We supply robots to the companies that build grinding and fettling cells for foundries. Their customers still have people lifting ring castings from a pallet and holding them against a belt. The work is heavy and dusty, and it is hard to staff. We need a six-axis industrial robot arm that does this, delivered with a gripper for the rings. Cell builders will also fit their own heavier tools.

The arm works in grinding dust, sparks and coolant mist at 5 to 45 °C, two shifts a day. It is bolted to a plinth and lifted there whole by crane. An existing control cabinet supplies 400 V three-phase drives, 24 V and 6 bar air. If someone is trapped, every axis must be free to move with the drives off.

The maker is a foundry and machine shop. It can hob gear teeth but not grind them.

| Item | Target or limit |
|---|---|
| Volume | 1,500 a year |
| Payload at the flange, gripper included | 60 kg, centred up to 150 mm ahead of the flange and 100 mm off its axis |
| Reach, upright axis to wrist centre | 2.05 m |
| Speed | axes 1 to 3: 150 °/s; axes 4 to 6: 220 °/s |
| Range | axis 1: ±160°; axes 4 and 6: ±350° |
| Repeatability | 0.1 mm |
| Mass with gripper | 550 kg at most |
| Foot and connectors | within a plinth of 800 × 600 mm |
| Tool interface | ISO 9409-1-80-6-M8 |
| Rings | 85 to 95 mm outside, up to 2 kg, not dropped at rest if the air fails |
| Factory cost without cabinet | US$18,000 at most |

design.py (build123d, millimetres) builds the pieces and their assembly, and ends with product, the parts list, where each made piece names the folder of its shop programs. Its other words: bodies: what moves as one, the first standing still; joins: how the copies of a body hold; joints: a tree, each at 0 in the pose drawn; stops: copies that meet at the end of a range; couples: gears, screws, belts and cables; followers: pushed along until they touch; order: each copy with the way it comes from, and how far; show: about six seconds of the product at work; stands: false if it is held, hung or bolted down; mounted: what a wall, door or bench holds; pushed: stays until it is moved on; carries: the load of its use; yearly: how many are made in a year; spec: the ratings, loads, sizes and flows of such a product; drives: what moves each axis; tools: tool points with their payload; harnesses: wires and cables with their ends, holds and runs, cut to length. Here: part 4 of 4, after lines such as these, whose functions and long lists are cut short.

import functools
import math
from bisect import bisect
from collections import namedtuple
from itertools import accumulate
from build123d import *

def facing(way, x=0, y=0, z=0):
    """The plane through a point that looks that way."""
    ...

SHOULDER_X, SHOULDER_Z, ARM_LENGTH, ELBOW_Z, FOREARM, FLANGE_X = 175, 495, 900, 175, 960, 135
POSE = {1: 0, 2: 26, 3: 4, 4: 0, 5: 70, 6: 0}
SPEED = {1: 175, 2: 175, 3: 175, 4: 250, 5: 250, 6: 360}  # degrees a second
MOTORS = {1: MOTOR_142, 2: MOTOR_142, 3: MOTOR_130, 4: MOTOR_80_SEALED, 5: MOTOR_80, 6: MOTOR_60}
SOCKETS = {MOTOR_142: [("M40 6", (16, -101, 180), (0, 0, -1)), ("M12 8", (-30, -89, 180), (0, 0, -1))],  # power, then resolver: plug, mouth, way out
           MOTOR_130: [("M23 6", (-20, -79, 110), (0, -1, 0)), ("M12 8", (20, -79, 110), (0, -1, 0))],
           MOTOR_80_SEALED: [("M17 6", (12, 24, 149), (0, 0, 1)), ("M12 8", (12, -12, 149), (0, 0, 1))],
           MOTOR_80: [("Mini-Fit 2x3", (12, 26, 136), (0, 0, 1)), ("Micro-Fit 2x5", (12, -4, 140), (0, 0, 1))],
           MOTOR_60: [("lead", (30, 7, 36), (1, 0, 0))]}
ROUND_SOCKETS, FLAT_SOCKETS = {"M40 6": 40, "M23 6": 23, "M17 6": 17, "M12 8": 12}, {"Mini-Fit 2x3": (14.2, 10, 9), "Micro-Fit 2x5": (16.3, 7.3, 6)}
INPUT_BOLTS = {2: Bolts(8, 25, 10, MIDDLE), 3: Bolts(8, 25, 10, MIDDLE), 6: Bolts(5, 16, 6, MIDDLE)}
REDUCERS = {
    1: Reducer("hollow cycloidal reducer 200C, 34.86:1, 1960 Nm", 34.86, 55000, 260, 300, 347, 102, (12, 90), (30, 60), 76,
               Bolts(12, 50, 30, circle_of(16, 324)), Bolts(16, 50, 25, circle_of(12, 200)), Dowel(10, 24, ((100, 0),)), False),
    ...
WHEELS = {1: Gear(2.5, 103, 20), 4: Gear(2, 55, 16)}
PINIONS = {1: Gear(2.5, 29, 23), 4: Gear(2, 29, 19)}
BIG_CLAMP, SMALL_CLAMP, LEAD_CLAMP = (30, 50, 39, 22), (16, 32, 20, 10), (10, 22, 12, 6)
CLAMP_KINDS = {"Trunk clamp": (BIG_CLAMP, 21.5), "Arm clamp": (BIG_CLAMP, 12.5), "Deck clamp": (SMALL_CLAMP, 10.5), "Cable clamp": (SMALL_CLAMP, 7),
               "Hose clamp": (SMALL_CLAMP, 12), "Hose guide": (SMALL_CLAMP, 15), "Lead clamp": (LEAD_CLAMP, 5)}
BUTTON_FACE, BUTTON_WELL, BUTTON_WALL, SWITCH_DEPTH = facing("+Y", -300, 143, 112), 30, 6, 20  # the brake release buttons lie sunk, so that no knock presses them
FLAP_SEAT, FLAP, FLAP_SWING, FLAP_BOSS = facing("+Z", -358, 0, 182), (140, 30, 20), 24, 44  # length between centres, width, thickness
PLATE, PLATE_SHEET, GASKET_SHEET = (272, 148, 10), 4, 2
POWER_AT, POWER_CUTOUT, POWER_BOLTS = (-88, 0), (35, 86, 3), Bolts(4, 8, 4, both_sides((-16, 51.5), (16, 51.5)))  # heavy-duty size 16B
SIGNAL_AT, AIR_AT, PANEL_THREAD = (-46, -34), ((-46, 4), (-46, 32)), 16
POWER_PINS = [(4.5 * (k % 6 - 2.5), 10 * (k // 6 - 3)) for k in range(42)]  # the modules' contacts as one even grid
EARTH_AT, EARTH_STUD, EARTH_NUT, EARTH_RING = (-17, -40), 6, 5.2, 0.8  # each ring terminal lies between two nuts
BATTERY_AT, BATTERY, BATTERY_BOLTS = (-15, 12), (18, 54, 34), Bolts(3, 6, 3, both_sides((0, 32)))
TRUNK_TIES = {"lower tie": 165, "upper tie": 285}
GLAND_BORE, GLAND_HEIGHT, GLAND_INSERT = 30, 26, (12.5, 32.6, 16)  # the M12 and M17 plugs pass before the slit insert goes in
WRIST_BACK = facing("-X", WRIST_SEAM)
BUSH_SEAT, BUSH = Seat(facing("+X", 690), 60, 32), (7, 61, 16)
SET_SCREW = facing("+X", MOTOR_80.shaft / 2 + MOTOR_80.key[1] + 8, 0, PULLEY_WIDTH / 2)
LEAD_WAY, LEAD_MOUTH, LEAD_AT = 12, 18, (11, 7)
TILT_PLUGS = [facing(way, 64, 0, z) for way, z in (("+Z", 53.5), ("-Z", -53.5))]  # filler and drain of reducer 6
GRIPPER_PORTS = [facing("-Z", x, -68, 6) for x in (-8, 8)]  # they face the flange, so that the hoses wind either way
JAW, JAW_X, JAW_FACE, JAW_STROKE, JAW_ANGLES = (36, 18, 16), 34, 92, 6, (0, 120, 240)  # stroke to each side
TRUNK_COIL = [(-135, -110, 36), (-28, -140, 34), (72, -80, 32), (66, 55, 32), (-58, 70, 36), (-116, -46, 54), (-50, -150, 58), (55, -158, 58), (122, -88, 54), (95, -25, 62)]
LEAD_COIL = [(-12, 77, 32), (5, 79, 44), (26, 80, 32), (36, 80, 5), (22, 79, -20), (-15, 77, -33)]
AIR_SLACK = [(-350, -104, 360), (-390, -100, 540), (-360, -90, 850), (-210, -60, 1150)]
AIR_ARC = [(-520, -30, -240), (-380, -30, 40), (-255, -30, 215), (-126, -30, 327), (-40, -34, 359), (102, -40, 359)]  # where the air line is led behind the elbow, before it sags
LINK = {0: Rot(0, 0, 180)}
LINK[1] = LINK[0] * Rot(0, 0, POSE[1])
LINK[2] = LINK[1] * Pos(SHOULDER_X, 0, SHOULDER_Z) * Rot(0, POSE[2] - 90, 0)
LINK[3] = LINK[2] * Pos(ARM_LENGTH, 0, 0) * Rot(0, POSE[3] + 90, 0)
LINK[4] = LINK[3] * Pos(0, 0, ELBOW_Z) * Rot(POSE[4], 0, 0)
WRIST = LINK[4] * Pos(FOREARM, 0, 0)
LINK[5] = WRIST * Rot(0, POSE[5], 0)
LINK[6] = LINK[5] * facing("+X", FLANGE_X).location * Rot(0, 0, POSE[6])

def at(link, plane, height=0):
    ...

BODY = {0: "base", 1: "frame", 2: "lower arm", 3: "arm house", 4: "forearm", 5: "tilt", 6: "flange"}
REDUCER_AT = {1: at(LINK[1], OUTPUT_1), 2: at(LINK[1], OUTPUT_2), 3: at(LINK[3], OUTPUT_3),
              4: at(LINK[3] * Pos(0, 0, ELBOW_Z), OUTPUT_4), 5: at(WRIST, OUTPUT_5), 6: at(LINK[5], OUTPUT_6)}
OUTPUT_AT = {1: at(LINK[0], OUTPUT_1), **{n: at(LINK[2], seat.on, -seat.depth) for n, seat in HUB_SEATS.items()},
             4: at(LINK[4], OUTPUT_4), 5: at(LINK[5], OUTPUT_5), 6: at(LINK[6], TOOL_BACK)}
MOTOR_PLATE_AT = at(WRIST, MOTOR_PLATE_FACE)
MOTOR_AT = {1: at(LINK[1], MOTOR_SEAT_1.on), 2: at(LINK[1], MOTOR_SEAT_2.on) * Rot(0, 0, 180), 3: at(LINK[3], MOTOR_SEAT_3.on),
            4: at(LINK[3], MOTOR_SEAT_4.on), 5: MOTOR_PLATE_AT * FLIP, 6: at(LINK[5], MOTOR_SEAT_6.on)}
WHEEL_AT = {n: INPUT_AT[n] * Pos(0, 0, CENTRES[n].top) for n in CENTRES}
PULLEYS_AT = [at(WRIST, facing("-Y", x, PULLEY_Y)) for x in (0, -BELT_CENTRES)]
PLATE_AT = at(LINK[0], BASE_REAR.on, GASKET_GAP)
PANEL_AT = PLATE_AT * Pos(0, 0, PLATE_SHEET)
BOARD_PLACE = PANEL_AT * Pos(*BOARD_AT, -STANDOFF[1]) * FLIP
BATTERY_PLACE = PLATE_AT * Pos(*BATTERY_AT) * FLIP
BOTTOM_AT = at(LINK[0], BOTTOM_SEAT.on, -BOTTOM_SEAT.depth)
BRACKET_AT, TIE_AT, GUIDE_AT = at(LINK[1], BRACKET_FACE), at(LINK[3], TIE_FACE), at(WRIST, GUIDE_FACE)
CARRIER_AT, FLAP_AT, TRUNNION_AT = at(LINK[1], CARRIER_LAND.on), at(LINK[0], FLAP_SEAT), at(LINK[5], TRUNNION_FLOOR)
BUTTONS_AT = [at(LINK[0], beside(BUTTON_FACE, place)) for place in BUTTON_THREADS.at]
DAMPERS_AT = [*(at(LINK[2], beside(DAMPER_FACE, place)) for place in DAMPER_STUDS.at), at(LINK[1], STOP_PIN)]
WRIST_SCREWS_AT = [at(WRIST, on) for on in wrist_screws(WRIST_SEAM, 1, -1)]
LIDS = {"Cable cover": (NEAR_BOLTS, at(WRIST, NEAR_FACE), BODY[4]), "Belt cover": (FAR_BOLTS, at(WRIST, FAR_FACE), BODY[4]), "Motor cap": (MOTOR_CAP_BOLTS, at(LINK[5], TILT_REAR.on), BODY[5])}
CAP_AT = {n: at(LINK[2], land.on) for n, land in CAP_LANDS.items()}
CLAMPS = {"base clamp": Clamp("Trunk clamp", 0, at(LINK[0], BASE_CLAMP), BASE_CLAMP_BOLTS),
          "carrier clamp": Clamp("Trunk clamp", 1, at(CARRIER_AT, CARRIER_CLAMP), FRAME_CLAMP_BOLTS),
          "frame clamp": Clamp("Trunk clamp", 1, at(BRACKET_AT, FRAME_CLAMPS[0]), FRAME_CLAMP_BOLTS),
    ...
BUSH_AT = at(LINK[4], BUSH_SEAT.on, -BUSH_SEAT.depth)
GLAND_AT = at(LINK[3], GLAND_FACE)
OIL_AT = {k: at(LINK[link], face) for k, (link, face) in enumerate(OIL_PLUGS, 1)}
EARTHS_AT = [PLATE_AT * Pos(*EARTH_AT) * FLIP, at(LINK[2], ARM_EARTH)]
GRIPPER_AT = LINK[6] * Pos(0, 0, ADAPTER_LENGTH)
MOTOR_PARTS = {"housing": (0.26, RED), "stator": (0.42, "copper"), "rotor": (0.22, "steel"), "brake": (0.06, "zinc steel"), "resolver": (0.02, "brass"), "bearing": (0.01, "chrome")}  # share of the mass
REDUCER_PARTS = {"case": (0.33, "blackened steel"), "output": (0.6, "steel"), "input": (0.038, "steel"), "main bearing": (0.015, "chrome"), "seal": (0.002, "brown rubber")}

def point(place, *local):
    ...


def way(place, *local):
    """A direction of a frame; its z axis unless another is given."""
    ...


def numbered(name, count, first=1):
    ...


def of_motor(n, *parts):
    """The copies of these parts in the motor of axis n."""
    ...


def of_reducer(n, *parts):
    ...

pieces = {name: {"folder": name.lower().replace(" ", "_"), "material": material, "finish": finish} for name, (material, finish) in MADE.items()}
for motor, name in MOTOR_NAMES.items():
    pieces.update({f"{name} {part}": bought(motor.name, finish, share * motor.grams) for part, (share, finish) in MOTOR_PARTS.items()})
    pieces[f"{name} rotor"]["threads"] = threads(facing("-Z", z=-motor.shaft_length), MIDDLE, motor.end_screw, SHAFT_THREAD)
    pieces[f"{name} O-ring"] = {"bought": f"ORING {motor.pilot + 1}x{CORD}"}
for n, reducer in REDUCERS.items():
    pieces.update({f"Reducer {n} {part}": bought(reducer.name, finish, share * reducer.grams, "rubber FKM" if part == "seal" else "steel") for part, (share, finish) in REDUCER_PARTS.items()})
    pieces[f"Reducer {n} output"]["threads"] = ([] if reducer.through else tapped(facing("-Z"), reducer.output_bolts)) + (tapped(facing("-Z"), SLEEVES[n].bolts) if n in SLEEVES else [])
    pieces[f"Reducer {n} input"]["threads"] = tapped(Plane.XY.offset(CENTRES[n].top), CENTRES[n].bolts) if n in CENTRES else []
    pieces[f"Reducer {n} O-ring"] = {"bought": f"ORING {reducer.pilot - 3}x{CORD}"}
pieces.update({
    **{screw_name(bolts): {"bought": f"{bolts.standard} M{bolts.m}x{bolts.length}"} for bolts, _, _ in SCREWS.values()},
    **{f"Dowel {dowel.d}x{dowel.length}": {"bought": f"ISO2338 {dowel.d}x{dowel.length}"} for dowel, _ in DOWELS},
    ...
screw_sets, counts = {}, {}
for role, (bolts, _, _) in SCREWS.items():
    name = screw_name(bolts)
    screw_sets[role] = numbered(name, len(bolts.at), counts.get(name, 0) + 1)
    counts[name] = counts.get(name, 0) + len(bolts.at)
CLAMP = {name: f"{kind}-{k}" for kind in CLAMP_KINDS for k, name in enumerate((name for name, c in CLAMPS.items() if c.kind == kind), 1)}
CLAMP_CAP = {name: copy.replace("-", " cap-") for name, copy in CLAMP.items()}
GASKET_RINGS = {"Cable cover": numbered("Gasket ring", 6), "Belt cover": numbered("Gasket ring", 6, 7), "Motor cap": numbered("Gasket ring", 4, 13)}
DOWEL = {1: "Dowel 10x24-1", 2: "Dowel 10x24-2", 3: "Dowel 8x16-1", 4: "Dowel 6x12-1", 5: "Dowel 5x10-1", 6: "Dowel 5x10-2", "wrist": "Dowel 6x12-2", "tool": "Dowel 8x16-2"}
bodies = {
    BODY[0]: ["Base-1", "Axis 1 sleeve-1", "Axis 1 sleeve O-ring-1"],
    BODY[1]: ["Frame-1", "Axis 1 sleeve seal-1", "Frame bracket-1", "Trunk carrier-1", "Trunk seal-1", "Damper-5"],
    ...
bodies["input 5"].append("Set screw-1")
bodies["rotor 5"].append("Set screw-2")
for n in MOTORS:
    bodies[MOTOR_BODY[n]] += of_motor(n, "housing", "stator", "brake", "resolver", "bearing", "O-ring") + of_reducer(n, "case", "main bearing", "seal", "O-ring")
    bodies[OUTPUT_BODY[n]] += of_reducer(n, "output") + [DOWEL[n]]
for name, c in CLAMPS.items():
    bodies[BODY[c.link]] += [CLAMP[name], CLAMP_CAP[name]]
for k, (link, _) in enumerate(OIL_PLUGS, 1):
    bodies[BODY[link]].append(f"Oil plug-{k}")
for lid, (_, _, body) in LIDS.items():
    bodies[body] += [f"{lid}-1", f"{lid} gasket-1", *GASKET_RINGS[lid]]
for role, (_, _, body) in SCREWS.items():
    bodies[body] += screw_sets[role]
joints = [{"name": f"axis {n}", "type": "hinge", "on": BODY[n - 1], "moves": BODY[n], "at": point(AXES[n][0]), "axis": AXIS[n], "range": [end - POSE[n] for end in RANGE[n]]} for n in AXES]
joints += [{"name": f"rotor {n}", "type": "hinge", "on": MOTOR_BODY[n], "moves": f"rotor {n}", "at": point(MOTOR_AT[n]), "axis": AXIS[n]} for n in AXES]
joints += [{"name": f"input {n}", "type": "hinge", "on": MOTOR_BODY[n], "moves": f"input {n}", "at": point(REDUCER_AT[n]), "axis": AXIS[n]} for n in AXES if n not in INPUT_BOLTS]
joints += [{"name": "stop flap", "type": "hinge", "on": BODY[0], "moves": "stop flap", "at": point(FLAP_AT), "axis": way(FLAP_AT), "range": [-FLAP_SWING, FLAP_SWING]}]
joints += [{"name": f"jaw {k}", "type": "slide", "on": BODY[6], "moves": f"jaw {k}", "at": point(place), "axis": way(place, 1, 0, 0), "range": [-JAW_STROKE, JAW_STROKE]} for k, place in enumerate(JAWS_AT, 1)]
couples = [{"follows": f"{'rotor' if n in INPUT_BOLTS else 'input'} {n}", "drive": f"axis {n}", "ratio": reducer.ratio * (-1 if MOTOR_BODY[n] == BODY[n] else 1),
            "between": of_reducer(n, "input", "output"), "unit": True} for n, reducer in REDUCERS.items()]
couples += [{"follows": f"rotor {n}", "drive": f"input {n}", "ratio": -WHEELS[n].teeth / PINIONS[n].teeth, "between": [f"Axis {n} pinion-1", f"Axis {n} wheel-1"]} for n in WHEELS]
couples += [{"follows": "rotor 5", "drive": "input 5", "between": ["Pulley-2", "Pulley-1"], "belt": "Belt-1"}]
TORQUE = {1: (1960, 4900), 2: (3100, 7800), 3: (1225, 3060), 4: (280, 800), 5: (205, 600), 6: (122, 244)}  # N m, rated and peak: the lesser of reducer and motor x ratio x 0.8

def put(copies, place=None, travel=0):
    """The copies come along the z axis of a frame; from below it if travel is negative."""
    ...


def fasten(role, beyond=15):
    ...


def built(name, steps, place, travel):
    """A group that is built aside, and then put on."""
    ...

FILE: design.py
def fit_reducer(n, travel, *more):
    steps = [put(of_reducer(n, *REDUCER_PARTS)), put(of_reducer(n, "O-ring"), REDUCER_AT[n], -60 if n == 5 else 70), put(DOWEL[n], OUTPUT_AT[n], -30)]
    if n in WHEELS:
        sleeve_steps = [put(f"Axis {n} sleeve-1"), put(f"Axis {n} sleeve O-ring-1", OUTPUT_AT[n], 160)]
        steps += [*built(f"sleeve {n}", sleeve_steps, OUTPUT_AT[n], -170), fasten(f"sleeve {n}"), *more, put(f"Axis {n} wheel-1", WHEEL_AT[n], 80), fasten(f"wheel {n}")]
    return [*built(f"reducer {n}", steps, REDUCER_AT[n], travel), fasten(f"case {n}")]


def motor_steps(n):
    steps = [put(of_motor(n, *MOTOR_PARTS)), put(of_motor(n, "O-ring"), MOTOR_AT[n], -70)]
    if n in PINIONS:
        steps += [put(f"Axis {n} pinion-1", MOTOR_AT[n], -70), put(f"Axis {n} end washer-1", MOTOR_AT[n], -20), fasten(f"input {n}")]
    return steps


def fit_motor(n, travel):
    return [*built(f"motor {n}", motor_steps(n), MOTOR_AT[n], travel), fasten(f"motor {n}", MOTORS[n].length), *([fasten(f"input {n}")] if n in INPUT_BOLTS else [])]


def fit_pulley(k):
    return [put(f"Pulley-{k}", PULLEYS_AT[k - 1], 40), put(f"Set screw-{k}", at(PULLEYS_AT[k - 1], SET_SCREW), 20)]


def fit_clamp(name, *moves):
    """The foot goes under the bundle and the cap over it; the moves lead out of a closed room, in its link's frame."""
    clamp = CLAMPS[name]
    path = [way(LINK[clamp.link], *move) for move in moves]
    return [*({"put": [half], "path": path} if moves else put(half, clamp.foot, 30) for half in (CLAMP[name], CLAMP_CAP[name])), fasten(name, 4)]


def fit_lid(lid, travel):
    face = LIDS[lid][1]
    return [put(f"{lid} gasket-1", face, travel), put(GASKET_RINGS[lid], face, 20), put(f"{lid}-1", face, travel), fasten(lid)]


panel_steps = [put("Connector plate-1"), put(numbered("Standoff", 4), PLATE_AT, 20), put("Earth stud-1", PLATE_AT, 25), put("Earth nut-1", PLATE_AT, -25), put("Earth nut-2", PLATE_AT, -25),
               put("Power socket-1", PLATE_AT, 40), fasten("power socket"), put(["Signal socket-1", *numbered("Air union", 2)], PLATE_AT, 40), put(numbered("Panel nut", 3), PLATE_AT, -30),
               put("Measurement board-1", BOARD_PLACE, 30), fasten("board"), put("Battery-1", BATTERY_PLACE, 40), fasten("battery")]
turret_steps = [put("Frame-1"), put("Axis 1 sleeve seal-1", LINK[1], -100), *fit_reducer(1, -120), put("Damper-5", DAMPERS_AT[4], 40)]
bracket_steps = [put("Frame bracket-1"), *(step for name in ("frame clamp", "loop clamp", "riser clamp") for step in fit_clamp(name))]
arm_steps = [put("Lower arm-1"), put(numbered("Damper", 4), OUTPUT_AT[2], 40), put(numbered("Hub O-ring", 2), OUTPUT_AT[2], 30), fasten("arm earth"), put("Earth nut-3", EARTHS_AT[1], 120)]
tube_steps = [put("Tube-1"), put(["Tube inner O-ring-1", "Tube outer O-ring-1"], OUTPUT_AT[4], 20)]
tilt_steps = [put("Tilt housing-1"), *fit_reducer(6, -80), *fit_motor(6, 140), *fit_lid("Motor cap", 80),
              *built("tool flange", [put("Tool flange-1"), put("Tool flange O-ring-1", OUTPUT_AT[6], 20)], LINK[6], 30), fasten("output 6"),
              *(put(f"Taper plug-{k}", at(LINK[5], face), 20) for k, face in enumerate(TILT_PLUGS, 1))]
trunnion_steps = [put("Trunnion-1"), put(["Trunnion bearing outer ring-1", "Trunnion bearing inner ring-1"], TRUNNION_AT, 20)]
wrist_steps = [put("Wrist housing-1"), put(DOWEL["wrist"], at(WRIST, WRIST_BACK), 20), *built("tilt unit", tilt_steps, at(WRIST, WRIST_BACK), -200),
               *fit_reducer(5, 60), *built("trunnion", trunnion_steps, TRUNNION_AT, 40), fasten("output 5"), fasten("trunnion"),
               *fit_clamp("trunnion clamp"), *fit_clamp("cheek clamp"), *fit_pulley(1),
               *built("motor 5", [*motor_steps(5), put("Motor plate-1", MOTOR_PLATE_AT, 50), fasten("motor 5"), *fit_pulley(2)], MOTOR_PLATE_AT, 160),
               {"put": ["Belt-1"], "in_place": "wound"},  # the endless belt goes on together with the motor's pulley
               put(numbered("Slot washer", 4), MOTOR_PLATE_AT, 20), fasten("motor plate"), *fit_lid("Belt cover", 60)]
order = [
    put("Base-1"), put("Drain O-ring-1", LINK[0], 20), put("Stop flap-1", FLAP_AT, 40), put("Shoulder screw-1", FLAP_AT, 50),
    *(put([f"Brake release switch-{k}", f"Brake release button-{k}"], place, 40) for k, place in enumerate(BUTTONS_AT, 1)),
    *built("turret", turret_steps, LINK[1], 120), fasten("output 1"),
    put("Trunk carrier-1", LINK[1], -420), fasten("trunk carrier"), *fit_reducer(2, -200), *fit_motor(2, 100),
    *built("lower arm", arm_steps, OUTPUT_AT[2], -100), fasten("output 2"),
    *built("elbow", [put("Arm house-1"), put("Axis 4 sleeve seal-1", REDUCER_AT[4], -140), put("Gland-1", GLAND_AT, 30), *fit_reducer(3, -120), *fit_motor(3, 260)], OUTPUT_AT[3], 100), fasten("output 3"),
    *fit_reducer(4, -160, *built("tube", tube_steps, OUTPUT_AT[4], -40), fasten("output 4")), *fit_motor(4, 140),
    put("Tube bracket-1", TIE_AT, 100), fasten("tube bracket", 100),
    # The harness comes on the connector panel. It is pulled through the open arm, with hub caps and grommets strung on it, and then clamped.
    put("Plate gasket-1", PLATE_AT, 20), put(numbered("Gasket spacer", 8), PLATE_AT, 20), *built("connector panel", panel_steps, PLATE_AT, 80), fasten("connector plate"),
    *fit_clamp("base clamp", (0, 0, 4), (100, 0, 0), (0, 0, -90)), *fit_clamp("carrier clamp", (0, -12, 0), (0, 0, -130)),
    {"put": ["Trunk seal-1"], "path": [way(LINK[1], 0, 0, 15), way(LINK[1], -150, 0, 0)]},
    *built("frame bracket", bracket_steps, at(LINK[1], facing("-Y")), 160), fasten("frame bracket"), *fit_motor(1, 340), *(put(f"Oil plug-{k}", place, 30) for k, place in OIL_AT.items()),
    *(step for name in ("deck clamp", "lower clamp", "upper clamp", "tube clamp", "guide") for step in fit_clamp(name)),
    put("Earth nut-4", EARTHS_AT[1], 120), put("Gland insert-1", GLAND_AT, 20), put("Cable bush-1", BUSH_AT, 80), put("Wrist O-ring-1", BUSH_AT, 20),
    *built("wrist", wrist_steps, at(WRIST, WRIST_BACK), -40),
    *(step for k, place in enumerate(WRIST_SCREWS_AT, 1) for step in (put(f"Wrist washer-{k}", place, 40), fasten(f"wrist {k}"))),
    *(step for k, (n, cap) in enumerate([(2, "Shoulder cap-1"), (3, "Elbow cap-1")], 1) for step in (put(cap, CAP_AT[n], 40), fasten(f"cap {n}"), put(f"Grommet-{k}", CAP_AT[n], 20))),
    put("Bottom plate-1", BOTTOM_AT, 30), fasten("bottom plate"),
    *built("cover", [put("Arm house cover-1"), put(numbered("Cover sleeve", 4), TIE_AT, 200)], TIE_AT, 280), fasten("arm house cover", 200),
    *fit_lid("Cable cover", 50), put("Wrist plate-1", GUIDE_AT, 60), fasten("wrist plate"), *fit_clamp("wrist clamp"),
    put(DOWEL["tool"], LINK[6], 20), put("Gripper adapter-1", LINK[6], 30), fasten("adapter"), put(["Gripper body-1", *numbered("Gripper jaw", 3)], LINK[6], 30), fasten("gripper"),
    put(numbered("Finger", 3), LINK[6], 30), *(fasten(f"finger {k}") for k in (1, 2, 3))]


LINK_NETS = ("+24V", "GND", "TX_P", "TX_N", "RX_P", "RX_N", "SCREEN")


def resolver_nets(n):
    return "EXC_A" if n <= 3 else "EXC_B", "GND", f"SIN{n}", "VMID", f"COS{n}", "VMID"


def held(copy, place, *along):
    return {"by": copy, "at": point(place), "along": way(place, *along)}


def clamped(name):
    kind, _, foot, _ = CLAMPS[name]
    return {**held(CLAMP[name], foot * Pos(0, 0, CLAMP_KINDS[kind][0][3]), 1, 0, 0), "after": CLAMP_CAP[name]}


def breakout(link, place, *along):
    return {"at": point(link, *place), "along": way(link, *along)}


def through(link, *places):
    return [point(link, *place) for place in places]


def behind_panel(copy, by, place, depth, **more):
    return {"on": copy, "by": by, "at": point(PANEL_AT, *place, -depth), "out": way(PANEL_AT, 0, 0, -1), **more}


def braided(*via):
    return {"via": list(via), "cover": "braid"}


def sleeved(*via):
    """Motor wires that can be touched have a closed sleeve as their second insulation."""
    return {"via": list(via), "cover": "sleeve"}


def motor_ends(n):
    """The housings of the flat plugs and of the large round ones go onto their contacts once the harness is threaded."""
    return {f"{name} {n}": {"on": of_motor(n, "housing")[0], "by": by, "at": point(MOTOR_AT[n], *mouth), "out": way(MOTOR_AT[n], *out),
                            "row": way(MOTOR_AT[n], 0, 1, 0) if out[0] else way(MOTOR_AT[n], 1, 0, 0), "fitted_in_place": by in (*FLAT_SOCKETS, "M40 6", "M23 6"), "keyed": "numbered sleeves"}
            for name, (by, mouth, out) in zip(("motor", "resolver"), SOCKETS[MOTORS[n]])}


def inline_plugs(side, mate):
    """One side of the two plug pairs at which the leads of motor 6 part from the harness."""
    return {name: {"by": by, "at": point(WRIST, *place), "out": way(WRIST, side, 0, 0), "row": way(WRIST), "body": BODY[4], "mates": f"{mate}.{name}", "fitted_in_place": True}
            for name, by, place in (("motor 6", "Micro-Fit 2x3", (-118, 78, -22)), ("resolver 6", "Micro-Fit 2x5", (-118, 78, -4)))}


def motor_wires(n, source, first=1, button=None):
    """Three phases, earth and the brake's pair, from six pins of the source; the brake's feed may pass the rest contact of a release button."""
    size, amps = PHASES[n]
    leads = [(f"U{n}", size, "black", amps), (f"V{n}", size, "brown", amps), (f"W{n}", size, "grey", amps), ("PE", size, "green-yellow", 0),
             (f"BRAKE{n}", 0.25, "red", 0.8), ("BRAKE_0V", 0.25, "blue", 0.8)]
    wires = [[net, f"{source}.{first + k}", f"motor {n}.{k + 1}", f"{mm2} mm2 PTFE 600 V {colour}", load] for k, (net, mm2, colour, load) in enumerate(leads)]
    if button:
        net, feed, brake, *wire = wires.pop(4)
        wires += [[f"{net}_OUT", feed, f"{button}.1", *wire], [net, f"{button}.2", brake, *wire], ["RELEASE", "release.1", f"{button}.3", *wire]]
    return wires


def resolver_cables(n, source, first=1):
    """One cable of three pairs; beyond axis 4 three thin ones, which bear more twist. Each screen's drain wire has a pin after the six cores."""
    cores = [[net, str(first + k), str(k + 1), colour, 0.02] for k, (net, colour) in enumerate(zip(resolver_nets(n), CORE_COLOURS))]
    count, d = (6, 4.3) if n <= 4 else (2, 1.9)
    return [{"kind": f"{count}x0.08 screened robot cable", "d": d, "from": source, "to": f"resolver {n}",
             "cores": [*cores[count * k:count * (k + 1)], ["SCREEN", str(first + 6 + k), str(7 + k), "black", 0]]} for k in range(6 // count)]


# mm2, and amps at the axis's rated torque; the peaks of 41, 48 and 20 A of axes 1 to 3 last under a second
PHASES = {1: (4, 16.5), 2: (6, 19), 3: (1.5, 8), 4: (0.5, 2.7), 5: (0.5, 2.7), 6: (0.5, 1.7)}
CORE_COLOURS = ("white", "brown", "green", "yellow", "grey", "pink", "black")
ends = {"power": behind_panel("Power socket-1", "lead", POWER_AT, 20, pins={str(k): point(PANEL_AT * Pos(*POWER_AT), x, y, -20) for k, (x, y) in enumerate(POWER_PINS, 1)}),
        "earth": {"on": "Earth stud-1", "by": f"ring M{EARTH_STUD}", "at": point(EARTHS_AT[0], 0, 0, EARTH_NUT), "out": way(PLATE_AT, -1, 1, 0), "row": way(EARTHS_AT[0])},
        "arm earth": {"on": screw_sets["arm earth"][0], "by": f"ring M{EARTH_STUD}", "at": point(EARTHS_AT[1], 0, 0, EARTH_NUT), "out": way(EARTHS_AT[1], -1, 0, 0), "row": way(EARTHS_AT[1])},
        **{f"board {n}": {"board": "Measurement board-1", "ref": f"J{n + 2}", "keyed": "numbered sleeves"} for n in MOTORS},
        **{f"button {n}": {"on": f"Brake release switch-{n}", "by": "JST XH 3", "at": point(place, 0, 0, -SWITCH_DEPTH), "out": way(place, 0, 0, -1), "row": way(place, 1, 0, 0),
                           "keyed": "numbered sleeves"} for n, place in enumerate(BUTTONS_AT, 1)},
        "release": {"by": "splice", "at": point(LINK[0], -345, 60, 140), "along": way(LINK[0], 0, 1, 0)},
        **{f"union {k}": behind_panel(f"Air union-{k}", "fitting", place, 22) for k, place in enumerate(AIR_AT, 1)},
        **{f"port {k}": {"on": "Gripper body-1", "by": "fitting", "at": point(at(GRIPPER_AT, port)), "out": way(at(GRIPPER_AT, port))} for k, port in enumerate(GRIPPER_PORTS, 1)},
        **{name: end for n in range(1, 6) for name, end in motor_ends(n).items()}, **inline_plugs(-1, "Motor 6 leads")}
for name in motor_ends(1):
    ends[name]["after"] = screw_sets["motor 1"][0]
LEAD_HOLDS = ("trunnion clamp", "cheek clamp")
holds = {**{name: clamped(name) for name in CLAMPS if name not in ("guide", *LEAD_HOLDS)},
         "gland": held("Gland insert-1", GLAND_AT * Pos(0, 0, GLAND_HEIGHT - GLAND_INSERT[2] / 2)), "bush": held("Cable bush-1", BUSH_AT * Pos(0, 0, BUSH[2] / 2)),
         "base": breakout(LINK[0], (-290, 0, 96), 0, 1, 0), "buttons": breakout(LINK[0], (-310, 45, 128), 0, 1, 0), "elbow": breakout(LINK[3], (-10, -54, 200), 1, 0, 0),
         **{name: {"tie": "Trunk carrier-1", **breakout(LINK[1], (0, -1, z), 0, 0, 1)} for name, z in TRUNK_TIES.items()},
         "wrist": breakout(WRIST, (-178, 32, 50), 0.3, 1, 0)}
runs = [
    # In the connector box; the slack lets the plate come off, to change battery or board
    braided("power", 210, *through(LINK[0], (-325, -92, 88), (-292, -55, 94)), "base"), ["earth", 230, *through(LINK[0], (-340, -60, 130), (-295, -50, 112)), "base"],
    *([f"board {n}", 210, *through(LINK[0], (-345, -10, 50), (-305, -45, 70)), "base"] for n in MOTORS), ["union 1", 190, "base"], ["union 2", 190, "base"],
    ["base", 70, "buttons"], *(["buttons", 100, f"button {n}"] for n in MOTORS), ["buttons", 70, "release"],
    sleeved("base", 215, *through(LINK[0], (-275, 48, 82), (-230, 70, 60), (-190, 48, 47)), "base clamp"),
    # A greased coil winds and unwinds round axis 1; from the carrier on, the trunk turns with the frame, to motors 1 and 2
    sleeved("base clamp", 1200, *through(LINK[0], *TRUNK_COIL), "carrier clamp"),
    sleeved("carrier clamp", 88, "lower tie", 121, "upper tie", 150, "frame clamp"),
    sleeved("frame clamp", 235, *through(LINK[1], (-30, -170, 338), (-90, -150, 334), (-140, -108, 352)), "motor 1"),
    ["frame clamp", 335, *through(LINK[1], (-35, -176, 338), (-130, -150, 338), (-190, -98, 390)), "resolver 1"],
    sleeved("frame clamp", 340, *through(LINK[1], (32, -168, 338), (60, -130, 334), (42, -50, 318), (36, 15, 312)), "deck clamp"),
    sleeved("deck clamp", 215, *through(LINK[1], (52, 114, 326), (92, 90, 364), (135, 68, 388)), "motor 2"), ["deck clamp", 262, *through(LINK[1], (65, 130, 322), (175, 120, 352)), "resolver 2"],
    # In a loop onto axis 2, up the lower arm, and in a loop off axis 3
    sleeved("frame clamp", 138, "loop clamp"),
    sleeved("loop clamp", 780, *through(LINK[1], (25, -320, 360), (95, -348, 425), (160, -328, 482)), *through(LINK[2], (0, -290, 0), (70, -210, 0)), "lower clamp"),
    sleeved("lower clamp", 203, "upper clamp"), ["lower clamp", 166, "arm earth"],
    sleeved("upper clamp", 710, *through(LINK[2], (835, -218, 0), (ARM_LENGTH, -290, 0)), *through(LINK[3], (15, -322, 24), (66, -325, 106), (120, -250, 192)), "gland"),
    # Under the cover to motors 3 and 4, and twisted along axis 4
    braided("gland", 190, *through(LINK[3], (118, -66, 212), (70, -54, 208)), "elbow"),
    braided("elbow", 215, *through(LINK[3], (-60, -10, 212), (-36, 62, 196)), "motor 3"), ["elbow", 275, *through(LINK[3], (-62, -10, 196), (5, 66, 172)), "resolver 3"],
    braided("elbow", 150, *through(LINK[3], (-62, -48, 204), (-76, -14, 224)), "motor 4"), ["elbow", 185, *through(LINK[3], (-66, -46, 212), (-72, -8, 256)), "resolver 4"],
    ["elbow", 170, *through(LINK[3], (-44, -26, 188), (-5, 2, 176)), "tube clamp", 620, *through(LINK[4], (170, 0, 0), (300, 0, 0)), "bush"],
    # Over motor 5 to the plugs under the cable cover
    ["bush", 145, *through(WRIST, (-245, -6, 12), (-212, -2, 34), (-192, 14, 48)), "wrist"],
    ["wrist", 135, *through(WRIST, (-176, 68, 44), (-176, 85, 10), (-164, 82, -20)), "motor 5"], ["wrist", 105, *through(WRIST, (-166, 66, 46), (-160, 86, 24)), "resolver 5"],
    ["wrist", 135, *through(WRIST, (-164, 68, 44), (-156, 78, 0)), "motor 6"], ["wrist", 112, *through(WRIST, (-162, 66, 46), (-150, 76, 16)), "resolver 6"],
    # The air line runs outside; it slides through its guide, and draws on the slack behind the elbow
    braided("frame clamp", 335, *through(LINK[1], (-45, -184, 334), (-140, -162, 330), (-215, -114, 330)), "riser clamp"),
    braided("riser clamp", 3180, *through(LINK[1], *AIR_SLACK), *through(LINK[3], *AIR_ARC), *through(CLAMPS["guide"].foot, (-12, 0, SMALL_CLAMP[3]), (12, 0, SMALL_CLAMP[3])),
            *through(LINK[4], (420, -20, 110), (700, 45, 92)), "wrist clamp"),
    # so that axis 6 keeps its whole range
    *(["wrist clamp", 800, *through(WRIST, (0, 92 + 6 * k, 76)), *through(LINK[5], (35, 120 + 8 * k, 68), (115, 165 + 8 * k, -10), (135, 150 + 8 * k, -130), (120, 50 + 8 * k, -150)), f"port {k}"] for k in (1, 2))]

# Supplies, all from the control cabinet, where the six drives, the brake outputs and the contactors of the stop circuit are:
# - 400 V three-phase from drive n, which limits and fuses it, through row n of the power socket to motor n, with the currents in PHASES;
# - earth to each motor, to the lower arm, and to the connector plate, whose screws and spacers bond the base;
# - 24 V 0.8 A from brake output n through the same row and the rest contact of button n to brake n, which closes when the stop circuit cuts it;
# - 24 V, fused at 2 A and backed by a 24 V supply with its own 3 Ah battery, which comes with the arm but is not among the pieces here, from pin 37 to the buttons' other contacts: with the drives off, or a loose supply on that pin and the brakes' 0 V, button n frees axis n;
# - each resolver's screens end on the board, whose standoffs earth them;
# - 24 V 0.3 A and the RS-422 line through the signal socket to J1 of the measurement board, which makes 5 V and 3.3 V; 3.6 V from the battery to J2;
# - resolver n hangs on J(n + 2) of that board; two hoses at 6 bar, from a 5/2 valve in the cabinet, open and shut the gripper.
harnesses = [
    {"name": "Arm", "after": "@connector panel", "ends": ends, "holds": holds, "runs": runs,
     "wires": [*(wire for n in MOTORS for wire in motor_wires(n, "power", 6 * n - 5, f"button {n}")), ["RELEASE", "power.37", "release.1", "0.5 mm2 PTFE 600 V red", 0.8],
               ["PE", "power.42", "earth.1", "4 mm2 green-yellow"], ["PE", "power.41", "arm earth.1", "1.25 mm2 PTFE 600 V green-yellow"]],
     "cables": [*(cable for n in MOTORS for cable in resolver_cables(n, f"board {n}")), *({"kind": "black PU hose 6x4", "d": 6, "from": f"union {k}", "to": f"port {k}"} for k in (1, 2))]},
    # Clamped on the trunnion and on the cheek, with a coil round axis 5 between
    {"name": "Motor 6 leads", "after": "@trunnion", "ends": {"leads": motor_ends(6)["motor 6"], **inline_plugs(1, "Arm")}, "holds": {name: clamped(name) for name in LEAD_HOLDS},
     "runs": [["leads", 56, *through(TRUNNION_AT, (*LEAD_AT, 12)), "trunnion clamp", 205, *through(WRIST, *LEAD_COIL), "cheek clamp"],
              ["cheek clamp", 52, "motor 6"], ["cheek clamp", 62, "resolver 6"]],
     "wires": motor_wires(6, "leads"), "cables": resolver_cables(6, "leads", 7)},
    {"name": "Signal lead", "after": "Measurement board-1", "runs": [["socket", 110, "board"]],
     "ends": {"socket": behind_panel("Signal socket-1", "lead", SIGNAL_AT, 12), "board": {"board": "Measurement board-1", "ref": "J1", "keyed": "too short to reach another"}},
     "cables": [{"kind": "6x0.14 screened cable", "d": 4.6, "from": "socket", "to": "board",
                 "cores": [[net, str(pin), str(pin), colour, 0.3 * (net != "SCREEN")] for pin, (net, colour) in enumerate(zip(LINK_NETS, CORE_COLOURS), 1)]}]},
    {"name": "Battery lead", "after": "Battery-1", "runs": [{"via": ["battery", 70, "board"], "cover": "twisted"}],
     "ends": {"battery": behind_panel("Battery-1", "lead", BATTERY_AT, PLATE_SHEET + BATTERY[2]), "board": {"board": "Measurement board-1", "ref": "J2"}},
     "wires": [["VBAT", "battery.1", "board.1", "AWG26 red", 0.05], ["GND", "battery.2", "board.2", "AWG26 black", 0.05]]}]


def pose(*angles, jaws, seconds):
    return {"move": {**{f"axis {n}": angle - POSE[n] for n, angle in enumerate(angles, 1)}, **{f"jaw {k}": jaws for k in (1, 2, 3)}}, "seconds": seconds}


product = {
    "name": "Six-axis industrial robot arm, 60 kg, 2.05 m",
    "yearly": 1500,
    "pieces": pieces,
    "bodies": bodies,
    # Dowels are m6 in H7 holes, and earth stud and standoffs are self-clinching; oversize and heads are undrawn
    "joins": [*([DOWEL[n], f"Reducer {n} output-1", "press"] for n in REDUCERS), [DOWEL["wrist"], "Wrist housing-1", "press"], [DOWEL["tool"], "Tool flange-1", "press"],
              ["Axis 1 sleeve seal-1", "Frame-1", "press"], ["Axis 4 sleeve seal-1", "Arm house-1", "press"], ["Cable bush-1", "Tube-1", "press"],
              ["Gland insert-1", "Gland-1", "press"], ["Trunk seal-1", "Frame-1", "glue"], ["Trunnion bearing inner ring-1", "Trunnion-1", "press"],
              *([copy, "Connector plate-1", "press"] for copy in ["Earth stud-1", *numbered("Standoff", 4)]),
              *([copy, "Arm house cover-1", "press"] for copy in numbered("Cover sleeve", 4))],
    "joints": joints,
    "stops": [*({"joint": f"jaw {k}", "at": side * JAW_STROKE, "between": [f"Gripper jaw-{k}", "Gripper body-1"]} for k in (1, 2, 3) for side in (-1, 1)),
              *({"joint": "stop flap", "at": side * FLAP_SWING, "between": ["Stop flap-1", "Base-1"]} for side in (-1, 1))],
    "followers": [{"joint": "stop flap", "between": ["Stop flap-1", "Damper-5"], "pushed": True}],
    "couples": couples,
    "drives": [*({"joint": f"axis {n}", "by": of_motor(n, "stator", "rotor"), "rated": rated, "peak": peak, "speed": SPEED[n], "brake": True} for n, (rated, peak) in TORQUE.items()),
               *({"joint": f"jaw {k}", "by": ["Gripper body-1", f"Gripper jaw-{k}"], "rated": 780, "peak": 780, "speed": 60} for k in (1, 2, 3))],
    "tools": [{"on": "Tool flange-1", "at": point(LINK[6]), "payload_kg": 60}],
    "harnesses": harnesses,
    "order": order,
    "show": [pose(60, 20, 0, 0, 70, 40, jaws=JAW_STROKE, seconds=1.2), pose(60, 45, 10, 0, 35, 40, jaws=JAW_STROKE, seconds=0.8), pose(60, 45, 10, 0, 35, 40, jaws=-JAW_STROKE, seconds=0.4),
             pose(30, 5, -10, 0, 80, 0, jaws=-JAW_STROKE, seconds=1), pose(-30, 25, -5, 70, 40, -90, jaws=-JAW_STROKE, seconds=1.2),
             pose(-30, 30, -5, 40, -20, 120, jaws=-JAW_STROKE, seconds=1.2), pose(*POSE.values(), jaws=0, seconds=1.2)],
    "carries": [{"on": ["Tool flange-1"], "newtons": 590}],
    "stands": False,
    "mounted": ["Base-1"],
    "spec": {"grams": 473000, "volts": 400, "mates": [["Tool flange-1", "PCD 80"]]},  # the sum of the pieces, gripper included
}
